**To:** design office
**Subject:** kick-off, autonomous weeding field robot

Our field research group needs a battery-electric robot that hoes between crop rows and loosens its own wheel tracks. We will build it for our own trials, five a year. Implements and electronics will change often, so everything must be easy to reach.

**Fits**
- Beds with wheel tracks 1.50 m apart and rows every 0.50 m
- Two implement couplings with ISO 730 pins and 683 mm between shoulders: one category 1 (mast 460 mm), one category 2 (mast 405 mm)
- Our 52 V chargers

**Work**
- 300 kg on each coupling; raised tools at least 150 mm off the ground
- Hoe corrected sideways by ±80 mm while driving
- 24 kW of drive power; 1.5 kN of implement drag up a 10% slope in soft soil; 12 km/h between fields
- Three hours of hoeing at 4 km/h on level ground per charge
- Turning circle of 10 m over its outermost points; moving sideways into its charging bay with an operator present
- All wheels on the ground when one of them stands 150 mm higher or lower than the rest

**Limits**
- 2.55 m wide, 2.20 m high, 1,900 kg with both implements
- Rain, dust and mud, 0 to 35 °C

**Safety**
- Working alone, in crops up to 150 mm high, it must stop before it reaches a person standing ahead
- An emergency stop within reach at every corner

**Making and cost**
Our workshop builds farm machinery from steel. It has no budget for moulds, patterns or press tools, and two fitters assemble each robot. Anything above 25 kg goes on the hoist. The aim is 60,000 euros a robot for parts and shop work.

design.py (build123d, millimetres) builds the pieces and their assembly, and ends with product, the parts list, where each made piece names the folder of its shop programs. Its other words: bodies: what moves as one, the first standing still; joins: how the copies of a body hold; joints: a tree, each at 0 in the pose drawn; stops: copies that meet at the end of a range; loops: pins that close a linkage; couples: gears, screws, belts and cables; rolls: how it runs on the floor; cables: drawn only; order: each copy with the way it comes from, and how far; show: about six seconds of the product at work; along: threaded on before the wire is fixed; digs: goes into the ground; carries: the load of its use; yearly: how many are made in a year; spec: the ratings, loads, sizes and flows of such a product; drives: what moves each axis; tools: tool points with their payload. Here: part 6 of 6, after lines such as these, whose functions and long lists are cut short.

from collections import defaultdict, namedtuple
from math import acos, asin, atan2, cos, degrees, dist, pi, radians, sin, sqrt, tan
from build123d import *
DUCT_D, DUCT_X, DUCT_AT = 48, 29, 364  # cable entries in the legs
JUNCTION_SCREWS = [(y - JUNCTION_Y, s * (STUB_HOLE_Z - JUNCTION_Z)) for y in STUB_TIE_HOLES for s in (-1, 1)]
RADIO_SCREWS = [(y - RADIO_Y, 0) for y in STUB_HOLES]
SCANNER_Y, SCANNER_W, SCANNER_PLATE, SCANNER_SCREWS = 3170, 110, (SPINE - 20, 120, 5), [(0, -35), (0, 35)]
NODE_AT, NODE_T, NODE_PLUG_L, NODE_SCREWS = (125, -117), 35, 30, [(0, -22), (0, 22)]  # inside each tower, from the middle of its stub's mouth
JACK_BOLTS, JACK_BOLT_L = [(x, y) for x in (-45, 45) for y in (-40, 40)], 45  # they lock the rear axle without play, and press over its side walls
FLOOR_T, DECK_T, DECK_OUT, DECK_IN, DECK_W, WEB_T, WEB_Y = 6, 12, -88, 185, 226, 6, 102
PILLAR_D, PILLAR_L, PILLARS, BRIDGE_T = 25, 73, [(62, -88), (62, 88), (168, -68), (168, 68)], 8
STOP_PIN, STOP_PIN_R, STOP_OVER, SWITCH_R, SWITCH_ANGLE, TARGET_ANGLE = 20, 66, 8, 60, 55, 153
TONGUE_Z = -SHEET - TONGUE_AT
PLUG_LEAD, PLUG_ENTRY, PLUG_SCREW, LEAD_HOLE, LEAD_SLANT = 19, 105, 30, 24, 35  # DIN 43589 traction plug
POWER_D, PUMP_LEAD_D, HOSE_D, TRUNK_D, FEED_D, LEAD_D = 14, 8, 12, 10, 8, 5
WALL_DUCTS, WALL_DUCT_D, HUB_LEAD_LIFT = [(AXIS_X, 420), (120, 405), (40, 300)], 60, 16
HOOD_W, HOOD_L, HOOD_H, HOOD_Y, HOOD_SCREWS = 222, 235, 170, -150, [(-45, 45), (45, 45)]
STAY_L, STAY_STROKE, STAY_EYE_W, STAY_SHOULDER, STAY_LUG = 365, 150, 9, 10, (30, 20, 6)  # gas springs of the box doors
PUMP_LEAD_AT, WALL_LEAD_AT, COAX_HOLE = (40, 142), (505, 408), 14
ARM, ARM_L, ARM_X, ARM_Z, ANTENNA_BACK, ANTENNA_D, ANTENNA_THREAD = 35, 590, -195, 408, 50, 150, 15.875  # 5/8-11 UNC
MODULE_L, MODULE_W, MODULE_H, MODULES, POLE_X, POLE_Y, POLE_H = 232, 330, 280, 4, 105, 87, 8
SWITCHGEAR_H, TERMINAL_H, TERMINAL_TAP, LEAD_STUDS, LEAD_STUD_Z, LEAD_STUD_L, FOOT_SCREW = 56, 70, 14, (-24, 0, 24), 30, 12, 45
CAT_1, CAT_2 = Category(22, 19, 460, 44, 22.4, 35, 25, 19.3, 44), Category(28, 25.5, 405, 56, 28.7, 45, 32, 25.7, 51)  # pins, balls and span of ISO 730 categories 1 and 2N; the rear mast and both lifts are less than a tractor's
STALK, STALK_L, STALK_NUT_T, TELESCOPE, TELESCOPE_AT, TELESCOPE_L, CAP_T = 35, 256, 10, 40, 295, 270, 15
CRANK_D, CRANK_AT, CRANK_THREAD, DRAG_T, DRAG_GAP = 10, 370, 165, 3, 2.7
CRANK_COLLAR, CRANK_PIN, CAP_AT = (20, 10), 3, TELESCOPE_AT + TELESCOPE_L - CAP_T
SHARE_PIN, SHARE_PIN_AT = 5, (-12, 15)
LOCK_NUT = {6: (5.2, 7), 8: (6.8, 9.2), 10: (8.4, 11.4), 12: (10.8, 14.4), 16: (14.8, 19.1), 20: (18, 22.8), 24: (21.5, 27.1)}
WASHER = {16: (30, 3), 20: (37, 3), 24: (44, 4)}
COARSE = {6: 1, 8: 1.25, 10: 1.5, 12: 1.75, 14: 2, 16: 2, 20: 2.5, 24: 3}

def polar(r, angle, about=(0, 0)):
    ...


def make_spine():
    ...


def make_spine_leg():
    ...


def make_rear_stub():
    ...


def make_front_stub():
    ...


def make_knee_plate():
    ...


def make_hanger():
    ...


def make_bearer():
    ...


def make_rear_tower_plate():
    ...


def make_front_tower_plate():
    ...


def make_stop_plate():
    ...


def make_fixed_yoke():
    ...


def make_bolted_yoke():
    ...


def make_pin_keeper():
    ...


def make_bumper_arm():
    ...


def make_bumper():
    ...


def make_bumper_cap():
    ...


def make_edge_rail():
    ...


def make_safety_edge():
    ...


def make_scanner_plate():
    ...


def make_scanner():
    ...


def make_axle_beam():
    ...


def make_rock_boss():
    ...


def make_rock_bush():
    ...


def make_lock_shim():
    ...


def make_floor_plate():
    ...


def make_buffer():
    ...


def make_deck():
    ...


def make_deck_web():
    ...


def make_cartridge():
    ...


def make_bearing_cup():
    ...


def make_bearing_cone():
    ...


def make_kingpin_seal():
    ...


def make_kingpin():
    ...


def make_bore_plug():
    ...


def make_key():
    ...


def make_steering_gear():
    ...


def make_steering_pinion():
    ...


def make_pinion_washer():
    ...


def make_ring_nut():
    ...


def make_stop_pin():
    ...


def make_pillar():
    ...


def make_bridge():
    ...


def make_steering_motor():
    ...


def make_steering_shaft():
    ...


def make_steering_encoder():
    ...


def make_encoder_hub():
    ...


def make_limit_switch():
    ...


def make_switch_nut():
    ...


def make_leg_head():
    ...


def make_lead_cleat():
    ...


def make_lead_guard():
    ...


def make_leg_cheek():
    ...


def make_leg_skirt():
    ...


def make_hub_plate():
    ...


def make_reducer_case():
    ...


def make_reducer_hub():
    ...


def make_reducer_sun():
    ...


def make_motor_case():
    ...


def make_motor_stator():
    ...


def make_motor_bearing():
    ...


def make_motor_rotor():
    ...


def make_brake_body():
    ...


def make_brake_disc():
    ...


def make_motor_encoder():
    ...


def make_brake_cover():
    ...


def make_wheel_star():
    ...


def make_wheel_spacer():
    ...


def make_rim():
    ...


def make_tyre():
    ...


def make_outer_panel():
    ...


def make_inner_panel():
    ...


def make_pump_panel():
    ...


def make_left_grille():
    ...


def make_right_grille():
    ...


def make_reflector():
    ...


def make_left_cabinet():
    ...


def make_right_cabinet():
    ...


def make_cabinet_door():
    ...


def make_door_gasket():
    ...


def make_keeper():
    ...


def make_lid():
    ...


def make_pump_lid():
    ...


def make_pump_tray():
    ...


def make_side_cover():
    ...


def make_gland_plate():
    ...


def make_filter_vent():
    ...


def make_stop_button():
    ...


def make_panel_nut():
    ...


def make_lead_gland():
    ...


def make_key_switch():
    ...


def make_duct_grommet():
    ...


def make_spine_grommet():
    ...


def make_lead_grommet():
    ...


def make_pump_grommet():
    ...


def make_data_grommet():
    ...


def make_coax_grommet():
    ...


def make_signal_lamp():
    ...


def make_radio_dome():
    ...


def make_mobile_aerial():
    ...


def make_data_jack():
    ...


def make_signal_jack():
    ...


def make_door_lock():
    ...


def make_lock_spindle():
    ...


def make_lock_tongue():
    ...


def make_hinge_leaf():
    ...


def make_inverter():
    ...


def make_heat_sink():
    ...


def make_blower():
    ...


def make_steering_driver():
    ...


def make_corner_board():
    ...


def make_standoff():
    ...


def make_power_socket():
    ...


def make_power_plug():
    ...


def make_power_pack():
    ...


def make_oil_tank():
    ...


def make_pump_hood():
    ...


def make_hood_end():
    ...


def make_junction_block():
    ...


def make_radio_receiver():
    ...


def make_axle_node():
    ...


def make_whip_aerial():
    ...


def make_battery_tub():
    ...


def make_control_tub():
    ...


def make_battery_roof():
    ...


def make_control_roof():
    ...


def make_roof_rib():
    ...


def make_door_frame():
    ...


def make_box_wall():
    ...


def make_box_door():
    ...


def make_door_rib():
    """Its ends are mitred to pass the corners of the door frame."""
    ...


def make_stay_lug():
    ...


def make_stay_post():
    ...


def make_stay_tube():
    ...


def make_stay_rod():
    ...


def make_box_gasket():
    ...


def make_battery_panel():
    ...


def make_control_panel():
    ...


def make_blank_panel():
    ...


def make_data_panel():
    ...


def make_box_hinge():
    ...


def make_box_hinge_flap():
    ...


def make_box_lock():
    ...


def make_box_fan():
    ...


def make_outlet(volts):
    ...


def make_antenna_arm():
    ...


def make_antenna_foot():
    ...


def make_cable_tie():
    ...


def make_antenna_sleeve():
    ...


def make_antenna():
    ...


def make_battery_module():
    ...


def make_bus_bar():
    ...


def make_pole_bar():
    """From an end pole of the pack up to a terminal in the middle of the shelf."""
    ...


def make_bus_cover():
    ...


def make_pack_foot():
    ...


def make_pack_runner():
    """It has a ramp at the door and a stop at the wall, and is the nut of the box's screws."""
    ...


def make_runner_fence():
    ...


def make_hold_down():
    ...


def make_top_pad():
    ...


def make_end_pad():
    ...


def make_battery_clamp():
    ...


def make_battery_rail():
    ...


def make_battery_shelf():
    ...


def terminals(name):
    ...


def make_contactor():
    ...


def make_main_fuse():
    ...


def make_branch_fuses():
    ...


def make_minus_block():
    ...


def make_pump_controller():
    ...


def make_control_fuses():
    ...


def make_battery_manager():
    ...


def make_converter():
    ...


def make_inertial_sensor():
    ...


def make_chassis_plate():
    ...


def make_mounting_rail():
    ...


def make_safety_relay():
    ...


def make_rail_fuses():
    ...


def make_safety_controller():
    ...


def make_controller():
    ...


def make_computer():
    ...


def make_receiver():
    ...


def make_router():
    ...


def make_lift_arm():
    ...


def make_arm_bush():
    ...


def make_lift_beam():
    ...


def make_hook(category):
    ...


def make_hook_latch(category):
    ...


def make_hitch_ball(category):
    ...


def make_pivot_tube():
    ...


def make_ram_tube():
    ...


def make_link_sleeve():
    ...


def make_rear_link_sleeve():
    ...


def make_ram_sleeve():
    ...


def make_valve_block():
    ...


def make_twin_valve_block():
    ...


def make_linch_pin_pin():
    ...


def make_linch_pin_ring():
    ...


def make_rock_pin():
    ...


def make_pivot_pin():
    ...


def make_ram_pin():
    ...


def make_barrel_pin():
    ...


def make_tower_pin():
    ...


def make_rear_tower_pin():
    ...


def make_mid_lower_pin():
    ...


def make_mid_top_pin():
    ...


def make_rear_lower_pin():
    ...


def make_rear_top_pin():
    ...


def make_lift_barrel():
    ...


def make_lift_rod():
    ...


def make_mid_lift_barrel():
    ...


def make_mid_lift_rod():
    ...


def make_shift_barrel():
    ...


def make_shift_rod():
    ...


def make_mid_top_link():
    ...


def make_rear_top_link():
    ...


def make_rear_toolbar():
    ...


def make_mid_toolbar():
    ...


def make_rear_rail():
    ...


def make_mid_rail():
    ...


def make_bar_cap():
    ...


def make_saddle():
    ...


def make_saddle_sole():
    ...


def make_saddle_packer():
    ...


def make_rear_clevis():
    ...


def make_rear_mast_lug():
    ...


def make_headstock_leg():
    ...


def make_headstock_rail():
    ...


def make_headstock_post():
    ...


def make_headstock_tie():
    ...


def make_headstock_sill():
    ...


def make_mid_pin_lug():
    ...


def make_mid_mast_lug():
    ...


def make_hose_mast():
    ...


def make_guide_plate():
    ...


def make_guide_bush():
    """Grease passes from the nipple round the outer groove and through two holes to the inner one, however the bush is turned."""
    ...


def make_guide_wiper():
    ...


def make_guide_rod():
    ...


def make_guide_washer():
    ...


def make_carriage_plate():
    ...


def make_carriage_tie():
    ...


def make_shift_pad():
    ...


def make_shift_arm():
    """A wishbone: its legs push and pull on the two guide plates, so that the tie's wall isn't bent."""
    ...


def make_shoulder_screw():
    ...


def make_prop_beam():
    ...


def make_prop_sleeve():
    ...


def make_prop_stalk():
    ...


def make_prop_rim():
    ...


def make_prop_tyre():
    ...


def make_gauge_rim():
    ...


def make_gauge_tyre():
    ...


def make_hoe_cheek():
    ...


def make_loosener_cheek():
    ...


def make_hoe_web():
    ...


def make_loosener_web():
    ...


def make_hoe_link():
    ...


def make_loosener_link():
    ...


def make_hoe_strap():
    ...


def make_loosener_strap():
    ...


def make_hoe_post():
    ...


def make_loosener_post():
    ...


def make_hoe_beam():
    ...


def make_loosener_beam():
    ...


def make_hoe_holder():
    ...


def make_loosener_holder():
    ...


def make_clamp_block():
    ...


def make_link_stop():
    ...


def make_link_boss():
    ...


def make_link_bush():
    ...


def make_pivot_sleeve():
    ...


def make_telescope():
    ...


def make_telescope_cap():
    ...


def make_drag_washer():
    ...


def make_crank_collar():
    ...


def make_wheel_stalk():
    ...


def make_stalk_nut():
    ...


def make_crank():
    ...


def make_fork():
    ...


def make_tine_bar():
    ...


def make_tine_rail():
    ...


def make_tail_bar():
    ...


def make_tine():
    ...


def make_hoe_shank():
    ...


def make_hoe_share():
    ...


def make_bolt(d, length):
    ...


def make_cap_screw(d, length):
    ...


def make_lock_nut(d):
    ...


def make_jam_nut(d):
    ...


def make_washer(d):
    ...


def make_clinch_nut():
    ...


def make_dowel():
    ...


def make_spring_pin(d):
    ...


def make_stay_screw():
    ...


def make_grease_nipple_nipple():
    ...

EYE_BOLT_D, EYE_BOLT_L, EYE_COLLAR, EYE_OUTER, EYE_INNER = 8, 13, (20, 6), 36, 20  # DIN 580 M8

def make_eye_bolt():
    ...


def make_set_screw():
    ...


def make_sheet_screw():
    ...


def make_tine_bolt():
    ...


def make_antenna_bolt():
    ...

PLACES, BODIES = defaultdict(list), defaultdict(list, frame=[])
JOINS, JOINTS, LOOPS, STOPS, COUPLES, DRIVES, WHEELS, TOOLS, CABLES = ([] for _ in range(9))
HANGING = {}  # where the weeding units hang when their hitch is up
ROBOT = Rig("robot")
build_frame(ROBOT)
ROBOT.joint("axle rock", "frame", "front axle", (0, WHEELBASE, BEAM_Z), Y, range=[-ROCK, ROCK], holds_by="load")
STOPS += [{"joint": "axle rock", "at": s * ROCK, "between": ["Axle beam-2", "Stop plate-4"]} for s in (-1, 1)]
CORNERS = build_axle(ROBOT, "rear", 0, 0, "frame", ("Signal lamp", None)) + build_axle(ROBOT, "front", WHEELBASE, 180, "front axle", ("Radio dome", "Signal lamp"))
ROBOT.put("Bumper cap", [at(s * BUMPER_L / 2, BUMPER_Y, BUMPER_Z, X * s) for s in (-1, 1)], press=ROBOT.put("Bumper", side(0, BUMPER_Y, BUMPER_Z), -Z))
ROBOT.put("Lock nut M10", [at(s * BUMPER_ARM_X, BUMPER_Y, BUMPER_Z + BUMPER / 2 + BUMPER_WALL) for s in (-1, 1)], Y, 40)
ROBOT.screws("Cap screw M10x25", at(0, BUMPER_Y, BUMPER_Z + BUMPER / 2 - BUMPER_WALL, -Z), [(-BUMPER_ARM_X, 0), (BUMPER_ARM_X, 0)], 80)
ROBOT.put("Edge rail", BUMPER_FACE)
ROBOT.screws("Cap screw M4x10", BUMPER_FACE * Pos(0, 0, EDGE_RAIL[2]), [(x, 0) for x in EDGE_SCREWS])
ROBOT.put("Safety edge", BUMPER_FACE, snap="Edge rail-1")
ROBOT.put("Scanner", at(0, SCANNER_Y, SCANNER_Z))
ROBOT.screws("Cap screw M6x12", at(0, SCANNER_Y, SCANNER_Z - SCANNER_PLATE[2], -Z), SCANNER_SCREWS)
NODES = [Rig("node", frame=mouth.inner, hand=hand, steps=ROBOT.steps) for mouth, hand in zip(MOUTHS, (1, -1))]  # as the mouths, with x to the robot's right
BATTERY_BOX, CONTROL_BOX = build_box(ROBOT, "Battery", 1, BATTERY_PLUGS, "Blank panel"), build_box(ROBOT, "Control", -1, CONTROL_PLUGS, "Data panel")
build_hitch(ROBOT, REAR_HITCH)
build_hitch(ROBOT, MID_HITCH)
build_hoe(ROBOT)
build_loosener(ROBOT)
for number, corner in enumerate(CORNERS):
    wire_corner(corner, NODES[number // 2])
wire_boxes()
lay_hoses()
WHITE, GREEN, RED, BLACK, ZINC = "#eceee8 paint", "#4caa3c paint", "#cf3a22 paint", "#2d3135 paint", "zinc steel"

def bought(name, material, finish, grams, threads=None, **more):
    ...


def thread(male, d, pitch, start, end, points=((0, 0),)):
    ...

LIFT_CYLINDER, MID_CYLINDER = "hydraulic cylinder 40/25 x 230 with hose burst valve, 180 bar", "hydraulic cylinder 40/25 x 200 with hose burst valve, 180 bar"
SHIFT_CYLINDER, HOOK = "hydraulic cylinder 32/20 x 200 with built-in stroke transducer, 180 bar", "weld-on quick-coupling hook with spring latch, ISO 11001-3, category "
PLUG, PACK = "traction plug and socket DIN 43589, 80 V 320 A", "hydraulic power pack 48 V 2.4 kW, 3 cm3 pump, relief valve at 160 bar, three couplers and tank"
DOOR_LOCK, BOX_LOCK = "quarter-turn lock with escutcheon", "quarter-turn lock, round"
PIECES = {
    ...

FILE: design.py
    "Arm bush": bought("bronze bush 20 x 24 x 15", "bronze", "bronze", 18),
    "Guide wiper": bought("press-in rod wiper 35 x 45 x 7/10 in a steel case", "rubber NBR", "black rubber", 12),
    "Lift barrel": bought(LIFT_CYLINDER, "steel", GREEN, 2700),
    "Lift rod": bought(LIFT_CYLINDER, "steel", "chrome", 1700),
    "Mid lift barrel": bought(MID_CYLINDER, "steel", GREEN, 3000),
    "Mid lift rod": bought(MID_CYLINDER, "steel", "chrome", 1850),
    "Shift barrel": bought(SHIFT_CYLINDER, "steel", BLACK, 1500),
    "Shift rod": bought(SHIFT_CYLINDER, "steel", "chrome", 950),
    "Mid top link": bought("turnbuckle top link ISO 730, category 1", "steel", ZINC, 2700),
    "Rear top link": bought("turnbuckle top link ISO 730, category 2", "steel", ZINC, 2700),
    "Power pack": bought(PACK, "aluminium", "dark grey paint", 13000, thread(False, 6, 1, HOOD_H, HOOD_H - 16, HOOD_SCREWS)),
    "Oil tank": bought(PACK, "HDPE", "#c2452f plastic", 4800),
    "Valve block": bought("hydraulic valve block 180 bar, 24 V: one hitch section (raise, hold, lower and float) with port relief", "aluminium", "aluminium", 1500),
    "Twin valve block": bought("hydraulic valve block 180 bar, 24 V: a hitch section (raise, hold, lower and float) and a proportional 4/3 section, with port reliefs and a sensor of pressure and temperature", "aluminium", "aluminium", 2200),
    "Power socket": bought(PLUG, "PA6", "#26292c plastic", 380),
    "Power plug": bought(PLUG, "PA6", "#26292c plastic", 300),
    "Inverter": bought("traction inverter 48 V 275 A, CANopen Safety, with 200 A fuse, 30 A fused tap, encoder input, safe speed, battery current limit and two-channel safe torque off", "aluminium", "aluminium", 2800),
    "Steering driver": bought("servo driver 48 V 30 A, CANopen, with two-channel safe torque off and safe brake control", "aluminium", "black paint", 500),
    "Blower": bought("cross-flow fan 24 V 8 W, 80 m3/h, IP55", "aluminium", "black paint", 350),
    "Axle node": bought("CANopen input and output module with signal distributor, 24 V 16 A, IP67: eight keyed sockets, four valve outputs, two CANopen Safety inputs, two stop channels looped through", "PA6", "black plastic", 450,
                        thread(False, 6, 1, 0, 14, NODE_SCREWS)),
    "Scanner": bought("outdoor multi-layer safety laser scanner 24 V 12 W, layers from level to 15 degrees down, protective field 4 m by 3 m, two safety contacts", "aluminium", "dark grey paint", 1150, thread(False, 6, 1, 0, 12, SCANNER_SCREWS)),
    "Safety edge": bought("pressure-sensitive safety edge ISO 13856-2, 36 x 60 x 1800, two NC contact chains", "rubber EPDM", "black rubber", 1500),
    "Edge rail": bought("aluminium C rail 24 x 10 x 1800 for a safety edge", "aluminium", "aluminium", 420),
    "Stop button": bought("emergency stop button 22 mm, 2 NC, 24 V", "PA6", "#e2482c plastic", 55, thread(True, 22, 1.5, 0, -16)),
    "Signal lamp": bought("LED dome lamp 24 V 2 W", "PC", "white plastic", 70, thread(True, 22, 1.5, 0, -16)),
    "Radio dome": bought("wireless access point in a dome, 24 V 5 W, Ethernet", "ASA", "white plastic", 450, thread(True, 22, 1.5, 0, -16)),
    "Mobile aerial": bought("roof aerial for mobile networks, IP67, with coaxial lead", "ASA", "white plastic", 130, thread(True, 22, 1.5, 0, -16)),
    "Data jack": bought("keyed Ethernet bulkhead socket with plug, IP67", "PA6", "black plastic", 35, thread(True, 22, 1.5, 0, -14)),
    "Signal jack": bought("keyed circular connector, 12 poles, 24 V, 10 A a pole, IP67", "PA6", "#27496e plastic", 70, thread(True, 22, 1.5, 0, -14)),
    **{f"Outlet {volts} V": bought(f"implement socket with flap, {volts} V {amps} A, keyed for its voltage", "PA6", "#d5483a plastic", 110, thread(True, 22, 1.5, 0, -14)) for volts, amps in ((48, 32), (24, 16))},
    "Panel nut": bought("panel nut M22 x 1.5", "brass", "nickel", 12, thread(False, 22, 1.5, 0, 6)),
    **{f"{kind} grommet": bought(f"rubber grommet for a hole of {d}", "rubber EPDM", "black rubber", grams) for kind, d, grams in (("Duct", WALL_DUCT_D, 4), ("Spine", DUCT_D, 4))},
    **{f"{kind} grommet": bought(f"sealing grommet IP67 for a hole of {d}, gripping {leads}", "rubber EPDM", "black rubber", 3)
       for kind, d, leads in (("Lead", LEAD_HOLE, f"a lead of {POWER_D}"), ("Pump", LEAD_HOLE, f"a twin lead of {PUMP_LEAD_D}"), ("Data", LEAD_HOLE, f"a lead of {LEAD_D}"), ("Coax", COAX_HOLE, f"a lead of {LEAD_D}"))},
    "Door lock": bought(DOOR_LOCK, "zinc", "light grey paint", 90, thread(True, 22, 1.5, 0, TONGUE_Z + 0.2)),
    "Box lock": bought(BOX_LOCK, "zinc", "chrome", 55, thread(True, 22, 1.5, 0, TONGUE_Z + 0.2)),
    **{f"{kind} lock spindle": bought(unit, "zinc", "chrome", 28, thread(False, 6, 1, TONGUE_Z - 2.8, TONGUE_Z + 10)) for kind, unit in (("Door", DOOR_LOCK), ("Box", BOX_LOCK))},
    "Lock tongue": bought("lock tongue 35, square hole 8", "steel", ZINC, 18),
    **{name: bought("piano hinge 30 x 400", "stainless steel", "steel", 95) for name in ("Door hinge", "Door hinge flap")},
    **{name: bought("die-cast corner hinge 48 wide", "zinc", "black paint", 85) for name in ("Box hinge", "Box hinge flap")},
    "Door gasket": bought("self-adhesive foam edge gasket, 1.8 m", "foam", "black rubber", 25),
    "Box gasket": bought("self-adhesive soft foam gasket strip 12 x 4.5, 3.1 m", "foam", "black rubber", 30),
    "Key switch": bought("key switch 22 mm, two poles, 60 V 2 A", "PA6", "chrome", 45, thread(True, 22, 1.5, 0, -14)),
    "Filter vent": bought("snap-in filter fan 108 x 108, 24 V 2 W", "ABS", "#d8d9d4 plastic", 160),
    "Box fan": bought("snap-in round filter fan 92, 24 V 3 W, IP54", "PA6", "black plastic", 170),
    "Reflector": bought("self-adhesive reflector 400 x 92", "acrylic", "#e4cdbd plastic", 130),
    "Junction block": bought("sealed single-pole branch terminal IP67, 80 V 400 A, three screw clamps for 70 mm2, each behind an M20 gland", "PA6", "black plastic", 520, thread(False, 6, 1, 0, 9, JUNCTION_SCREWS)),
    "Radio receiver": bought("radio receiver 24 V for stop and hold-to-run, two channels, IP67", "aluminium", "aluminium", 110, thread(False, 6, 1, 0, 9, RADIO_SCREWS)),
    "Whip aerial": bought("whip aerial with bracket and coaxial lead", "steel", "black plastic", 130),
    "Antenna": bought("RTK satellite antenna, 5/8-11", "ASA", "#8f9294 plastic", 450, thread(False, ANTENNA_THREAD, 2.309, 0, 20)),
    "Antenna bolt": bought("hexagon bolt 5/8-11 x 2", "stainless steel", "steel", 110, thread(True, ANTENNA_THREAD, 2.309, 0, -50.8)),
    "Cable tie": bought("cable tie 7.6 x 200, weatherproof", "PA6", "black plastic", 2),
    "Battery module": bought("LiFePO4 battery module 13 V 385 Ah, four cells, with thermistor", "aluminium", "#3566a8 plastic", 37000,
                             thread(False, 8, 1.25, MODULE_H + POLE_H, MODULE_H + POLE_H - 18, [(POLE_X, -POLE_Y), (POLE_X, POLE_Y)])),
    **{name: bought(unit, "PA6", "black plastic", grams, thread(False, 8, 1.25, TERMINAL_H, TERMINAL_H - TERMINAL_TAP, terminals(name))) for name, unit, grams in (
        ("Contactor", "DC contactor 80 V 800 A, coil for 24 to 60 V, with precharge", 650), ("Main fuse", "fuse holder with fuse 80 V 630 A", 550),
        ("Branch fuses", "fuse holder 80 V 800 A with fuses of 250, 250 and 125 A", 600), ("Minus block", "minus terminal block 80 V 800 A with current shunt and three studs", 550))},
    "Pump controller": bought("speed controller for a DC pump motor, 48 V 100 A, CANopen", "aluminium", "aluminium", 900),
    "Control fuses": bought("fuse holder 80 V with fuses of 80, 32 and 25 A", "PA6", "black plastic", 240),
    "Rail fuses": bought("electronic fuse module 24 V, five channels of 6 to 10 A, rail clip", "PA6", "grey plastic", 200),
    "Bus cover": bought("snap-on insulating cover for a 40 x 90 bus bar", "PP", "orange plastic", 11),
    "Top pad": bought("self-adhesive sponge rubber strip 20 x 6", "foam", "black rubber", 20),
    "End pad": bought("self-adhesive sponge rubber pad 250 x 200 x 6", "foam", "black rubber", 50),
    "Battery manager": bought("battery management and protection unit, 16 cells, 52 V, with contactor and 24 V fan outputs", "aluminium", "aluminium", 700),
    "Converter": bought("DC converter 48 V to 24 V 960 W", "aluminium", "aluminium", 1700),
    "Inertial sensor": bought("inertial sensor 24 V CAN", "aluminium", "orange paint", 150),
    "Mounting rail": bought("mounting rail EN 60715 35 x 7.5", "steel", ZINC, 320),
    "Safety relay": bought("two-channel safety relay 24 V, three 8 A contacts, rail clip", "PA6", "yellow plastic", 350),
    "Safety controller": bought("safety controller 24 V, CANopen Safety, with speed monitor, mode input and two safety contacts, rail clip", "PA6", "yellow plastic", 400),
    "Controller": bought("programmable controller 24 V with CAN, rail clip", "PA6", "grey plastic", 900),
    "Computer": bought("navigation computer 24 V 40 W, rail clip", "aluminium", "black paint", 2400),
    "Receiver": bought("RTK satellite receiver 24 V, rail clip", "aluminium", "aluminium", 500),
    "Router": bought("mobile router 24 V with four Ethernet ports and aerial socket, rail clip", "aluminium", "blue paint", 450),
    "Buffer": bought("rubber buffer 40 x 20 with stud M6 x 6", "rubber NBR", "black rubber", 50, thread(True, 6, 1, 0, -FLOOR_T)),
    "Bumper cap": bought("end buffer for 40 x 40 tube", "TPE", "black rubber", 100),
    "Bar cap": bought("ribbed plug for 100 x 100 tube", "LDPE", "black plastic", 60),
    "Hoe share": bought("knock-on duckfoot share 160, hardened", "hardened steel", "steel", 330),
    "Pivot bolt": bought("hexagon bolt ISO 4014 M12 x 110, 8.8", "steel", ZINC, 113, thread(True, 12, 1.75, -80, -110)),
    "Post bolt": bought("hexagon bolt ISO 4014 M12 x 100, 8.8", "steel", ZINC, 104, thread(True, 12, 1.75, -70, -100)),
    "Tine bolt": bought("hex flange bolt M10 x 20, class 8.8, zinc plated, DIN 6921", "steel", ZINC, 28, thread(True, 10, 1.5, -3, -20)),
    "Shoulder screw": bought("shoulder screw ISO 7379 16 x 20, M12", "steel", ZINC, 83, thread(True, 12, 1.75, -20, -38)),
    "Stay screw": bought("shoulder screw ISO 7379 6 x 10, M5", "steel", ZINC, 6, thread(True, 5, 0.8, -STAY_SHOULDER, -STAY_SHOULDER - 9.5)),
    **{f"Stay {part}": bought("gas spring with eyes 6/15, stroke 150, length 365, 150 N", "steel", finish, grams) for part, finish, grams in (("tube", "black paint", 90), ("rod", "chrome", 47))},
    **{f"{use} pin": bought(f"spring pin ISO 8752 {d} x 20", "spring steel", "blackened steel", grams) for use, d, grams in (("Crank", CRANK_PIN, 1), ("Share", SHARE_PIN, 2))},
    "Eye bolt": bought("eye bolt DIN580 M8, 140 kg, steel C15E, zinc-plated", "forged steel C15E", ZINC, 47, thread(True, EYE_BOLT_D, 1.25, -EYE_BOLT_L, 0)),
    "Dowel": bought("hardened dowel pin ISO 8734, 12 x 32", "hardened steel", "ground steel", 28),
    "Grease nipple": bought("grease nipple M6, DIN 71412 A, straight", ZINC, ZINC, 3.1, thread(True, 6, 1, -5.5, 0)),
    "Clinch nut": {"bought": "CLINCH M5"},
    "Hinge screw": {"bought": "ISO4762 M5x10", "finish": ZINC},
    **{f"Washer M{d}": {"bought": f"ISO7089 M{d}"} for d in WASHER},
    "Set screw": {"bought": "ISO4026 M4x6"},
    "Sheet screw": {"bought": "TAPPING 4.2x13"},
    "Standoff": {"bought": "STANDOFF M3x8"},
    **{name: {"bought": name.replace(kind, standard)} for kind, standard in (("Cap screw", "ISO4762"), ("Bolt", "ISO4017"), ("Lock nut", "ISO7040")) for name in PLACES if name.startswith(kind + " M")},
    **{f"Lock nut M{d}": bought(f"full-height nylon-insert nut ISO 7040 M{d}", "steel", ZINC, grams, thread(False, d, COARSE[d], 0, LOCK_NUT[d][0])) for d, grams in ((16, 38), (20, 70), (24, 125))},
}
PIECES["Crank"]["threads"] = thread(True, CRANK_D, 1.5, 0, CRANK_THREAD)
PIECES["Stalk nut"]["threads"] = thread(False, CRANK_D, 1.5, 0, STALK_NUT_T)
PIECES["Bridge"]["threads"] = thread(False, 12, 1, 0, BRIDGE_T, [polar(SWITCH_R, a) for a in (-SWITCH_ANGLE, SWITCH_ANGLE)])


def placed(name, piece):
    return [place * piece for place in PLACES[name]]


def steered(*angles):
    return {f"{corner.name} steering": angle for corner, angle in zip(CORNERS, angles)}


def from_the_frame(body="frame"):
    """The joints, each after the one that carries it."""
    return [j for joint in JOINTS if joint["on"] == body for j in (joint, *from_the_frame(joint["moves"]))]


if __name__ == "__main__":
    assembly = Compound(children=[
        *placed("Spine", make_spine()),  # Spine
        *placed("Spine leg", make_spine_leg()),  # Spine leg
        *placed("Rear stub", make_rear_stub()),  # Rear stub
        *placed("Knee plate", make_knee_plate()),  # Knee plate
        *placed("Front stub", make_front_stub()),  # Front stub
        *placed("Hanger", make_hanger()),  # Hanger
        *placed("Bearer", make_bearer()),  # Bearer
        *placed("Rear tower plate", make_rear_tower_plate()),  # Rear tower plate
        *placed("Stop plate", make_stop_plate()),  # Stop plate
        *placed("Fixed yoke", make_fixed_yoke()),  # Fixed yoke
        *placed("Ram sleeve", make_ram_sleeve()),  # Ram sleeve
        *placed("Front tower plate", make_front_tower_plate()),  # Front tower plate
        *placed("Bumper arm", make_bumper_arm()),  # Bumper arm
        *placed("Valve block", make_valve_block()),  # Valve block
        *placed("Cap screw M8x25", make_cap_screw(8, 25)),  # Cap screw M8x25
        *placed("Axle beam", make_axle_beam()),  # Axle beam
        *placed("Rock boss", make_rock_boss()),  # Rock boss
        *placed("Lock shim", make_lock_shim()),  # Lock shim
        *placed("Floor plate", make_floor_plate()),  # Floor plate
        *placed("Deck web", make_deck_web()),  # Deck web
        *placed("Deck", make_deck()),  # Deck
        *placed("Rock bush", make_rock_bush()),  # Rock bush
        *placed("Cartridge", make_cartridge()),  # Cartridge
        *placed("Bearing cup", make_bearing_cup()),  # Bearing cup
        *placed("Leg head", make_leg_head()),  # Leg head
        *placed("Hub plate", make_hub_plate()),  # Hub plate
        *placed("Leg cheek", make_leg_cheek()),  # Leg cheek
        *placed("Leg skirt", make_leg_skirt()),  # Leg skirt
        *placed("Kingpin", make_kingpin()),  # Kingpin
        *placed("Cap screw M10x25", make_cap_screw(10, 25)),  # Cap screw M10x25
        *placed("Bore plug", make_bore_plug()),  # Bore plug
        *placed("Lead cleat", make_lead_cleat()),  # Lead cleat
        *placed("Cap screw M6x35", make_cap_screw(6, 35)),  # Cap screw M6x35
        *placed("Reducer case", make_reducer_case()),  # Reducer case
        *placed("Reducer hub", make_reducer_hub()),  # Reducer hub
        *placed("Reducer sun", make_reducer_sun()),  # Reducer sun
        *placed("Cap screw M12x30", make_cap_screw(12, 30)),  # Cap screw M12x30
        *placed("Motor case", make_motor_case()),  # Motor case
        *placed("Motor stator", make_motor_stator()),  # Motor stator
        *placed("Motor rotor", make_motor_rotor()),  # Motor rotor
        *placed("Motor bearing", make_motor_bearing()),  # Motor bearing
        *placed("Brake body", make_brake_body()),  # Brake body
        *placed("Brake disc", make_brake_disc()),  # Brake disc
        *placed("Motor encoder", make_motor_encoder()),  # Motor encoder
        *placed("Brake cover", make_brake_cover()),  # Brake cover
        *placed("Cap screw M12x40", make_cap_screw(12, 40)),  # Cap screw M12x40
        *placed("Bearing cone", make_bearing_cone()),  # Bearing cone
        *placed("Kingpin seal", make_kingpin_seal()),  # Kingpin seal
        *placed("Key", make_key()),  # Key
        *placed("Steering gear", make_steering_gear()),  # Steering gear
        *placed("Ring nut", make_ring_nut()),  # Ring nut
        *placed("Stop pin", make_stop_pin()),  # Stop pin
        *placed("Pillar", make_pillar()),  # Pillar
        *placed("Bridge", make_bridge()),  # Bridge
        *placed("Steering motor", make_steering_motor()),  # Steering motor
        *placed("Steering shaft", make_steering_shaft()),  # Steering shaft
        *placed("Cap screw M6x20", make_cap_screw(6, 20)),  # Cap screw M6x20
        *placed("Steering pinion", make_steering_pinion()),  # Steering pinion
        *placed("Limit switch", make_limit_switch()),  # Limit switch
        *placed("Switch nut", make_switch_nut()),  # Switch nut
        *placed("Cap screw M8x100", make_cap_screw(8, 100)),  # Cap screw M8x100
        *placed("Steering encoder", make_steering_encoder()),  # Steering encoder
        *placed("Encoder hub", make_encoder_hub()),  # Encoder hub
        *placed("Set screw", make_set_screw()),  # Set screw
        *placed("Cap screw M4x10", make_cap_screw(4, 10)),  # Cap screw M4x10
        *placed("Rim", make_rim()),  # Rim
        *placed("Tyre", make_tyre()),  # Tyre
        *placed("Wheel spacer", make_wheel_spacer()),  # Wheel spacer
        *placed("Wheel star", make_wheel_star()),  # Wheel star
        *placed("Bolt M14x80", make_bolt(14, 80)),  # Bolt M14x80
        *placed("Bolt M12x30", make_bolt(12, 30)),  # Bolt M12x30
        *placed("Left cabinet", make_left_cabinet()),  # Left cabinet
        *placed("Outer panel", make_outer_panel()),  # Outer panel
        *placed("Inner panel", make_inner_panel()),  # Inner panel
        *placed("Left grille", make_left_grille()),  # Left grille
        *placed("Keeper", make_keeper()),  # Keeper
        *placed("Lead gland", make_lead_gland()),  # Lead gland
        *placed("Duct grommet", make_duct_grommet()),  # Duct grommet
        *placed("Reflector", make_reflector()),  # Reflector
        *placed("Inverter", make_inverter()),  # Inverter
        *placed("Sheet screw", make_sheet_screw()),  # Sheet screw
        *placed("Steering driver", make_steering_driver()),  # Steering driver
        *placed("Standoff", make_standoff()),  # Standoff
        *placed("Corner board", make_corner_board()),  # Corner board
        *placed("Cap screw M3x6", make_cap_screw(3, 6)),  # Cap screw M3x6
        *placed("Filter vent", make_filter_vent()),  # Filter vent
        *placed("Signal jack", make_signal_jack()),  # Signal jack
        *placed("Panel nut", make_panel_nut()),  # Panel nut
        *placed("Stop button", make_stop_button()),  # Stop button
        *placed("Lead grommet", make_lead_grommet()),  # Lead grommet
        *placed("Power socket", make_power_socket()),  # Power socket
        *placed("Power plug", make_power_plug()),  # Power plug
        *placed("Gland plate", make_gland_plate()),  # Gland plate
        *placed("Cap screw M6x10", make_cap_screw(6, 10)),  # Cap screw M6x10
        *placed("Side cover", make_side_cover()),  # Side cover
        *placed("Lid", make_lid()),  # Lid
        *placed("Signal lamp", make_signal_lamp()),  # Signal lamp
        *placed("Cabinet door", make_cabinet_door()),  # Cabinet door
        *placed("Door gasket", make_door_gasket()),  # Door gasket
        *placed("Door lock", make_door_lock()),  # Door lock
        *placed("Door lock spindle", make_lock_spindle()),  # Door lock spindle
        *placed("Lock tongue", make_lock_tongue()),  # Lock tongue
        *placed("Door hinge", make_hinge_leaf()),  # Door hinge
        *placed("Door hinge flap", make_hinge_leaf()),  # Door hinge flap
        *placed("Right cabinet", make_right_cabinet()),  # Right cabinet
        *placed("Pump panel", make_pump_panel()),  # Pump panel
        *placed("Right grille", make_right_grille()),  # Right grille
        *placed("Pump tray", make_pump_tray()),  # Pump tray
        *placed("Pump lid", make_pump_lid()),  # Pump lid
        *placed("Power pack", make_power_pack()),  # Power pack
        *placed("Oil tank", make_oil_tank()),  # Oil tank
        *placed("Cap screw M8x16", make_cap_screw(8, 16)),  # Cap screw M8x16
        *placed("Pump hood", make_pump_hood()),  # Pump hood
        *placed("Hood end", make_hood_end()),  # Hood end
        *placed("Bolted yoke", make_bolted_yoke()),  # Bolted yoke
        *placed("Rock pin", make_rock_pin()),  # Rock pin
        *placed("Lock nut M24", make_lock_nut(24)),  # Lock nut M24
        *placed("Radio dome", make_radio_dome()),  # Radio dome
        *placed("Bumper", make_bumper()),  # Bumper
        *placed("Bumper cap", make_bumper_cap()),  # Bumper cap
        *placed("Lock nut M10", make_lock_nut(10)),  # Lock nut M10
        *placed("Spine grommet", make_spine_grommet()),  # Spine grommet
        *placed("Junction block", make_junction_block()),  # Junction block
        *placed("Cap screw M6x12", make_cap_screw(6, 12)),  # Cap screw M6x12
        *placed("Whip aerial", make_whip_aerial()),  # Whip aerial
        *placed("Lock nut M6", make_lock_nut(6)),  # Lock nut M6
        *placed("Battery tub", make_battery_tub()),  # Battery tub
        *placed("Box keeper", make_keeper()),  # Box keeper
        *placed("Battery rail", make_battery_rail()),  # Battery rail
        *placed("Battery clamp", make_battery_clamp()),  # Battery clamp
        *placed("Box wall", make_box_wall()),  # Box wall
        *placed("Battery roof", make_battery_roof()),  # Battery roof
        *placed("Antenna foot", make_antenna_foot()),  # Antenna foot
        *placed("Cable tie", make_cable_tie()),  # Cable tie
        *placed("Antenna arm", make_antenna_arm()),  # Antenna arm
        *placed("Coax grommet", make_coax_grommet()),  # Coax grommet
        *placed("Battery module", make_battery_module()),  # Battery module
        *placed("Bus bar", make_bus_bar()),  # Bus bar
        *placed("Battery shelf", make_battery_shelf()),  # Battery shelf
        *placed("Branch fuses", make_branch_fuses()),  # Branch fuses
        *placed("Contactor", make_contactor()),  # Contactor
        *placed("Main fuse", make_main_fuse()),  # Main fuse
        *placed("Battery manager", make_battery_manager()),  # Battery manager
        *placed("Cap screw M6x30", make_cap_screw(6, 30)),  # Cap screw M6x30
        *placed("Key switch", make_key_switch()),  # Key switch
        *placed("Antenna sleeve", make_antenna_sleeve()),  # Antenna sleeve
        *placed("Antenna", make_antenna()),  # Antenna
        *placed("Antenna bolt", make_antenna_bolt()),  # Antenna bolt
        *placed("Battery panel", make_battery_panel()),  # Battery panel
        *placed("Blank panel", make_blank_panel()),  # Blank panel
        *placed("Box door", make_box_door()),  # Box door
        *placed("Box fan", make_box_fan()),  # Box fan
        *placed("Box gasket", make_box_gasket()),  # Box gasket
        *placed("Box lock", make_box_lock()),  # Box lock
        *placed("Box lock spindle", make_lock_spindle()),  # Box lock spindle
        *placed("Box hinge", make_box_hinge()),  # Box hinge
        *placed("Box hinge flap", make_box_hinge_flap()),  # Box hinge flap
        *placed("Control tub", make_control_tub()),  # Control tub
        *placed("Chassis plate", make_chassis_plate()),  # Chassis plate
        *placed("Control roof", make_control_roof()),  # Control roof
        *placed("Mounting rail", make_mounting_rail()),  # Mounting rail
        *placed("Safety relay", make_safety_relay()),  # Safety relay
        *placed("Controller", make_controller()),  # Controller
        *placed("Computer", make_computer()),  # Computer
        *placed("Receiver", make_receiver()),  # Receiver
        *placed("Router", make_router()),  # Router
        *placed("Control fuses", make_control_fuses()),  # Control fuses
        *placed("Converter", make_converter()),  # Converter
        *placed("Inertial sensor", make_inertial_sensor()),  # Inertial sensor
        *placed("Control panel", make_control_panel()),  # Control panel
        *placed("Data panel", make_data_panel()),  # Data panel
        *placed("Lift beam", make_lift_beam()),  # Lift beam
        *placed("Lift arm", make_lift_arm()),  # Lift arm
        *placed("Arm bush", make_arm_bush()),  # Arm bush
        *placed("Pivot pin", make_pivot_pin()),  # Pivot pin
        *placed("Lock nut M16", make_lock_nut(16)),  # Lock nut M16
        *placed("Lift barrel", make_lift_barrel()),  # Lift barrel
        *placed("Lift rod", make_lift_rod()),  # Lift rod
        *placed("Barrel pin", make_barrel_pin()),  # Barrel pin
        *placed("Ram pin", make_ram_pin()),  # Ram pin
        *placed("Link sleeve", make_link_sleeve()),  # Link sleeve
        *placed("Rear top link", make_rear_top_link()),  # Rear top link
        *placed("Tower pin", make_tower_pin()),  # Tower pin
        *placed("Mid top link", make_mid_top_link()),  # Mid top link
        *placed("Headstock leg", make_headstock_leg()),  # Headstock leg
        *placed("Headstock rail", make_headstock_rail()),  # Headstock rail
        *placed("Headstock post", make_headstock_post()),  # Headstock post
        *placed("Headstock sill", make_headstock_sill()),  # Headstock sill
        *placed("Guide plate", make_guide_plate()),  # Guide plate
        *placed("Mid pin lug", make_mid_pin_lug()),  # Mid pin lug
        *placed("Headstock tie", make_headstock_tie()),  # Headstock tie
        *placed("Mid mast lug", make_mid_mast_lug()),  # Mid mast lug
        *placed("Hose mast", make_hose_mast()),  # Hose mast
        *placed("Shift arm", make_shift_arm()),  # Shift arm
        *placed("Prop beam", make_prop_beam()),  # Prop beam
        *placed("Prop sleeve", make_prop_sleeve()),  # Prop sleeve
        *placed("Guide bush", make_guide_bush()),  # Guide bush
        *placed("Prop stalk", make_prop_stalk()),  # Prop stalk
        *placed("Bolt M12x80", make_bolt(12, 80)),  # Bolt M12x80
        *placed("Lock nut M12", make_lock_nut(12)),  # Lock nut M12
        *placed("Prop rim", make_prop_rim()),  # Prop rim
        *placed("Prop tyre", make_prop_tyre()),  # Prop tyre
        *placed("Mid toolbar", make_mid_toolbar()),  # Mid toolbar
        *placed("Mid rail", make_mid_rail()),  # Mid rail
        *placed("Carriage plate", make_carriage_plate()),  # Carriage plate
        *placed("Shift pad", make_shift_pad()),  # Shift pad
        *placed("Carriage tie", make_carriage_tie()),  # Carriage tie
        *placed("Hoe web", make_hoe_web()),  # Hoe web
        *placed("Hoe cheek", make_hoe_cheek()),  # Hoe cheek
        *placed("Clamp block", make_clamp_block()),  # Clamp block
        *placed("Link stop", make_link_stop()),  # Link stop

        *placed("Hoe post", make_hoe_post()),  # Hoe post
        *placed("Telescope", make_telescope()),  # Telescope
        *placed("Hoe beam", make_hoe_beam()),  # Hoe beam
        *placed("Hoe holder", make_hoe_holder()),  # Hoe holder
        *placed("Tine bar", make_tine_bar()),  # Tine bar
        *placed("Tine rail", make_tine_rail()),  # Tine rail
        *placed("Tail bar", make_tail_bar()),  # Tail bar
        *placed("Crank", make_crank()),  # Crank
        *placed("Drag washer", make_drag_washer()),  # Drag washer
        *placed("Telescope cap", make_telescope_cap()),  # Telescope cap
        *placed("Fork", make_fork()),  # Fork
        *placed("Wheel stalk", make_wheel_stalk()),  # Wheel stalk
        *placed("Stalk nut", make_stalk_nut()),  # Stalk nut
        *placed("Hoe rim", make_gauge_rim()),  # Hoe rim
        *placed("Hoe tyre", make_gauge_tyre()),  # Hoe tyre
        *placed("Pivot bolt", make_bolt(12, 110)),  # Pivot bolt
        *placed("Tine", make_tine()),  # Tine
        *placed("Tine bolt", make_tine_bolt()),  # Tine bolt
        *placed("Hoe shank", make_hoe_shank()),  # Hoe shank
        *placed("Bolt M10x20", make_bolt(10, 20)),  # Bolt M10x20
        *placed("Hoe share", make_hoe_share()),  # Hoe share
        *placed("Hoe link", make_hoe_link()),  # Hoe link
        *placed("Pivot sleeve", make_pivot_sleeve()),  # Pivot sleeve
        *placed("Hoe strap", make_hoe_strap()),  # Hoe strap
        *placed("Post bolt", make_bolt(12, 100)),  # Post bolt
        *placed("Jam nut", make_jam_nut(12)),  # Jam nut
        *placed("Bolt M12x35", make_bolt(12, 35)),  # Bolt M12x35
        *placed("Bar cap", make_bar_cap()),  # Bar cap
        *placed("Guide rod", make_guide_rod()),  # Guide rod
        *placed("Guide washer", make_guide_washer()),  # Guide washer
        *placed("Shift barrel", make_shift_barrel()),  # Shift barrel
        *placed("Shift rod", make_shift_rod()),  # Shift rod
        *placed("Shoulder screw", make_shoulder_screw()),  # Shoulder screw
        *placed("Mid lower pin", make_mid_lower_pin()),  # Mid lower pin
        *placed("Mid top pin", make_mid_top_pin()),  # Mid top pin
        *placed("Rear toolbar", make_rear_toolbar()),  # Rear toolbar
        *placed("Rear rail", make_rear_rail()),  # Rear rail
        *placed("Rear mast lug", make_rear_mast_lug()),  # Rear mast lug
        *placed("Saddle sole", make_saddle_sole()),  # Saddle sole
        *placed("Rear clevis", make_rear_clevis()),  # Rear clevis
        *placed("Saddle packer", make_saddle_packer()),  # Saddle packer
        *placed("Saddle", make_saddle()),  # Saddle
        *placed("Bolt M12x45", make_bolt(12, 45)),  # Bolt M12x45
        *placed("Loosener web", make_loosener_web()),  # Loosener web
        *placed("Loosener cheek", make_loosener_cheek()),  # Loosener cheek
        *placed("Loosener post", make_loosener_post()),  # Loosener post
        *placed("Loosener beam", make_loosener_beam()),  # Loosener beam
        *placed("Loosener holder", make_loosener_holder()),  # Loosener holder
        *placed("Loosener rim", make_gauge_rim()),  # Loosener rim
        *placed("Loosener tyre", make_gauge_tyre()),  # Loosener tyre
        *placed("Loosener link", make_loosener_link()),  # Loosener link
        *placed("Loosener strap", make_loosener_strap()),  # Loosener strap
        *placed("Rear lower pin", make_rear_lower_pin()),  # Rear lower pin
        *placed("Rear top pin", make_rear_top_pin()),  # Rear top pin
        *placed("Pivot tube", make_pivot_tube()),  # Pivot tube
        *placed("Ram tube", make_ram_tube()),  # Ram tube
        *placed("Dowel", make_dowel()),  # Dowel
        *placed("Pin keeper", make_pin_keeper()),  # Pin keeper
        *placed("Scanner plate", make_scanner_plate()),  # Scanner plate
        *placed("Scanner", make_scanner()),  # Scanner
        *placed("Edge rail", make_edge_rail()),  # Edge rail
        *placed("Safety edge", make_safety_edge()),  # Safety edge
        *placed("Axle node", make_axle_node()),  # Axle node
        *placed("Twin valve block", make_twin_valve_block()),  # Twin valve block
        *placed("Lead guard", make_lead_guard()),  # Lead guard
        *placed("Heat sink", make_heat_sink()),  # Heat sink
        *placed("Blower", make_blower()),  # Blower
        *placed("Pump grommet", make_pump_grommet()),  # Pump grommet
        *placed("Stay post", make_stay_post()),  # Stay post
        *placed("Stay lug", make_stay_lug()),  # Stay lug
        *placed("Stay tube", make_stay_tube()),  # Stay tube
        *placed("Stay rod", make_stay_rod()),  # Stay rod
        *placed("Stay screw", make_stay_screw()),  # Stay screw
        *placed("Door rib", make_door_rib()),  # Door rib
        *placed("Clinch nut", make_clinch_nut()),  # Clinch nut
        *placed("Pack foot", make_pack_foot()),  # Pack foot
        *placed("End pad", make_end_pad()),  # End pad
        *placed("Top pad", make_top_pad()),  # Top pad
        *placed("Hold down", make_hold_down()),  # Hold down
        *placed("Bus cover", make_bus_cover()),  # Bus cover
        *placed("Rail fuses", make_rail_fuses()),  # Rail fuses
        *placed("Mid lift barrel", make_mid_lift_barrel()),  # Mid lift barrel
        *placed("Mid lift rod", make_mid_lift_rod()),  # Mid lift rod
        *placed("Linch pin", make_linch_pin_pin()),  # Linch pin
        *placed("Linch ring", make_linch_pin_ring()),  # Linch ring
        *placed("Lug keeper", make_pin_keeper()),  # Lug keeper
        *placed("Grease nipple", make_grease_nipple_nipple()),  # Grease nipple
        *placed("Link boss", make_link_boss()),  # Link boss
        *placed("Link bush", make_link_bush()),  # Link bush
        *placed("Crank collar", make_crank_collar()),  # Crank collar
        *placed("Mid hook", make_hook(CAT_1)),  # Mid hook
        *placed("Mid hook latch", make_hook_latch(CAT_1)),  # Mid hook latch
        *placed("Mid ball", make_hitch_ball(CAT_1)),  # Mid ball
        *placed("Rear hook", make_hook(CAT_2)),  # Rear hook
        *placed("Rear hook latch", make_hook_latch(CAT_2)),  # Rear hook latch
        *placed("Rear ball", make_hitch_ball(CAT_2)),  # Rear ball
        *placed("Outlet 48 V", make_outlet(48)),  # Outlet 48 V
        *placed("Outlet 24 V", make_outlet(24)),  # Outlet 24 V
        *placed("Crank pin", make_spring_pin(CRANK_PIN)),  # Crank pin
        *placed("Share pin", make_spring_pin(SHARE_PIN)),  # Share pin
        *placed("Hinge screw", make_cap_screw(5, 10)),  # Hinge screw
        *placed("Cap screw M4x12", make_cap_screw(4, 12)),  # Cap screw M4x12
        *placed("Cap screw M8x20", make_cap_screw(8, 20)),  # Cap screw M8x20
        *placed("Cap screw M12x35", make_cap_screw(12, 35)),  # Cap screw M12x35
        *placed("Bolt M16x45", make_bolt(16, JACK_BOLT_L)),  # Bolt M16x45
        *placed("Jam nut M10", make_jam_nut(10)),  # Jam nut M10
        *placed("Jam nut M16", make_jam_nut(16)),  # Jam nut M16
        *placed("Lock nut M8", make_lock_nut(8)),  # Lock nut M8
        *placed("Washer M16", make_washer(16)),  # Washer M16
        *placed("Washer M24", make_washer(24)),  # Washer M24
        *placed("Door frame", make_door_frame()),  # Door frame
        *placed("Roof rib", make_roof_rib()),  # Roof rib
        *placed("Pack runner", make_pack_runner()),  # Pack runner
        *placed("Runner fence", make_runner_fence()),  # Runner fence
        *placed("Eye bolt", make_eye_bolt()),  # Eye bolt
        *placed("Pole bar", make_pole_bar()),  # Pole bar
        *placed("Minus block", make_minus_block()),  # Minus block
        *placed("Pump controller", make_pump_controller()),  # Pump controller
        *placed("Safety controller", make_safety_controller()),  # Safety controller
        *placed("Radio receiver", make_radio_receiver()),  # Radio receiver
        *placed("Mobile aerial", make_mobile_aerial()),  # Mobile aerial
        *placed("Data jack", make_data_jack()),  # Data jack
        *placed("Rear tower pin", make_rear_tower_pin()),  # Rear tower pin
        *placed("Rear link sleeve", make_rear_link_sleeve()),  # Rear link sleeve
        *placed("Guide wiper", make_guide_wiper()),  # Guide wiper
        *placed("Pinion washer", make_pinion_washer()),  # Pinion washer
        *placed("Cap screw M6x16", make_cap_screw(6, 16)),  # Cap screw M6x16
        *placed("Cap screw M8x40", make_cap_screw(8, 40)),  # Cap screw M8x40
        *placed("Washer M20", make_washer(20)),  # Washer M20
        *placed("Lock nut M20", make_lock_nut(20)),  # Lock nut M20
        *placed("Data grommet", make_data_grommet()),  # Data grommet
        *placed("Buffer", make_buffer()),  # Buffer
    ])

product = {
    "name": "Autonomous weeding field robot",
    "yearly": 5,
    "pieces": PIECES,
    "bodies": dict(BODIES),
    "joins": JOINS,  # MAG welds on tube and plate, sealed TIG stitches on sheet. Thread locker in the tapped holes, the oversize of shaft seals and the welded corners of cabinets and doors are not drawn
    "joints": from_the_frame(),
    "stops": STOPS,
    "loops": LOOPS,
    "couples": COUPLES,
    "drives": DRIVES,
    "tools": TOOLS,
    "carries": [{"on": ["Rear hook-1", "Rear hook-2"], "newtons": 3000}],
    "rolls": {"along": [0, 1, 0], "wheels": WHEELS},
    "digs": [f"{piece}-{k + 1}" for piece in ("Tine", "Hoe share", "Hoe shank") for k in range(len(PLACES[piece]))],
    # The battery manager runs from the end poles; the key switch wakes it, and it closes the main contactor. A CAN lead joins it to the controller.
    #   Three fused pairs of 70 mm2 go to three 320 A plugs, of which any takes the charger. Plugs 1 and 2 feed the rear and the front pair of junction blocks (250 A fuse; 230 A, 310 A peak).
    #   The branches to the cabinets (115 A, 155 A peak) are 70 mm2 too, so that fuse guards them; each inverter carries its own fuse, and one for the steering driver.
    #   Plug 3 feeds the control box (125 A fuse; 110 A: fuses, pump contactor and controller, converter, 48 V outlet).
    # 24 V, 40 A: converter to the rail fuses. 6 A: both controllers, computer, receiver, router, inertial sensor and box fan. 10 A: 24 V outlet. 8 A: the trunk's plus (4.5 A).
    #   8 A each, through the safety relay: SAFE A (wheel brakes, 5.2 A) and SAFE B (steering brakes and valves, 5.8 A).
    # Trunk, 12 cores (6 x 1 mm2: plus and minus twice, SAFE A and B; 6 x 0.25 mm2: CAN, two stop channels out and back): control box, rear node, front node, and from each node two corner boards.
    # Traction motor (115 A, 230 A peak in the phases): its inverter, by three 25 mm2 leads through the kingpin. The inverter draws 135 A at most, so peak torque holds up to 8 km/h.
    #   Hub cable, 7 cores, to the corner board: brake (1.25 A), switched there; encoder (5 V, 0 V, A, B) and thermistor, passed on to the inverter.
    #   All four are torsion cable for robots: IEC 60228 class 6 strands, PUR jacket, 90 C, rated for +/-180 degrees a metre and for bends of 6 diameters moving and 3 fixed; the hub cable has a spiral screen.
    #   Bore plug and lead gland grip them at two marks at least 660 apart. They are laid untwisted with the wheel straight ahead, and stay untied between the marks.
    # Steering motor with brake (10 A, 20 A peak): its steering driver. Steering encoder, limit switches, lamp or dome, fans and stop button: terminals of the corner board.
    # Pump motor (55 A): pump controller, behind the pump contactor, by two 16 mm2 leads. By CAN the controller runs it only while a valve is open, at the speed for the flow wanted,
    #   and stops it below the relief pressure or at 70 C, by the sensor in the front valve block. Hoeing with a lift of both hitches every two minutes puts about 80 W into the oil.
    # Satellite antenna: receiver, by coaxial cable. Roof aerial: router, likewise. Ethernet joins the router to computer and receiver and, through the spine, to the access point in the dome.
    # Rear node: two valve coils (1.2 A each), lift angle sensor, radio receiver. Front node: four valve coils, oil sensor, lift angle sensor, the side shift's stroke transducer, safety edge, scanner.
    # The four stop buttons, the radio stop, the safety edge and the safety controller lie in series, in two channels, on the safety relay. It drops the pump contactor, SAFE A and SAFE B.
    #   Either of these two, when lost, takes the torque off all four inverters and all four steering drivers, and lets all eight brakes fall in, the wheels' within 0.06 s through a 36 V suppressor.
    # The safety controller reads the mode key by its own lead, and by CANopen Safety the scanner and the hold-to-run button (safe inputs of the nodes) and the four wheel speeds (inverters).
    #   Attended, in taller crops and to back away: the scanner is muted only while the operator, who watches wheels and toolbars, holds the button, and any wheel over 0.3 m/s trips the stop.
    #   From that speed the robot stops in 36 mm, within the edge's 52 mm.
    "cables": CABLES,
    "order": ROBOT.steps,
    "show": [
        {"move": {"roll": 900, "side shift": 60}, "seconds": 1.5, "steady": True},
        {"move": {"mid lift": 38, "rear lift": 45, "side shift": 0, **HANGING}, "seconds": 3},
        {"move": steered(-45, -27, 45, 27), "seconds": 0.8},
        {"move": steered(60, 60, 60, 60), "seconds": 1.3},
        {"move": steered(0, 0, 0, 0), "seconds": 0.8},
        {"move": {"mid lift": 0, "rear lift": 0, "roll": 1500, **dict.fromkeys(HANGING, 0)}, "seconds": 3},
    ],
    "spec": {"grams": 1530000, "volts": 52, "watts": 24000},
}
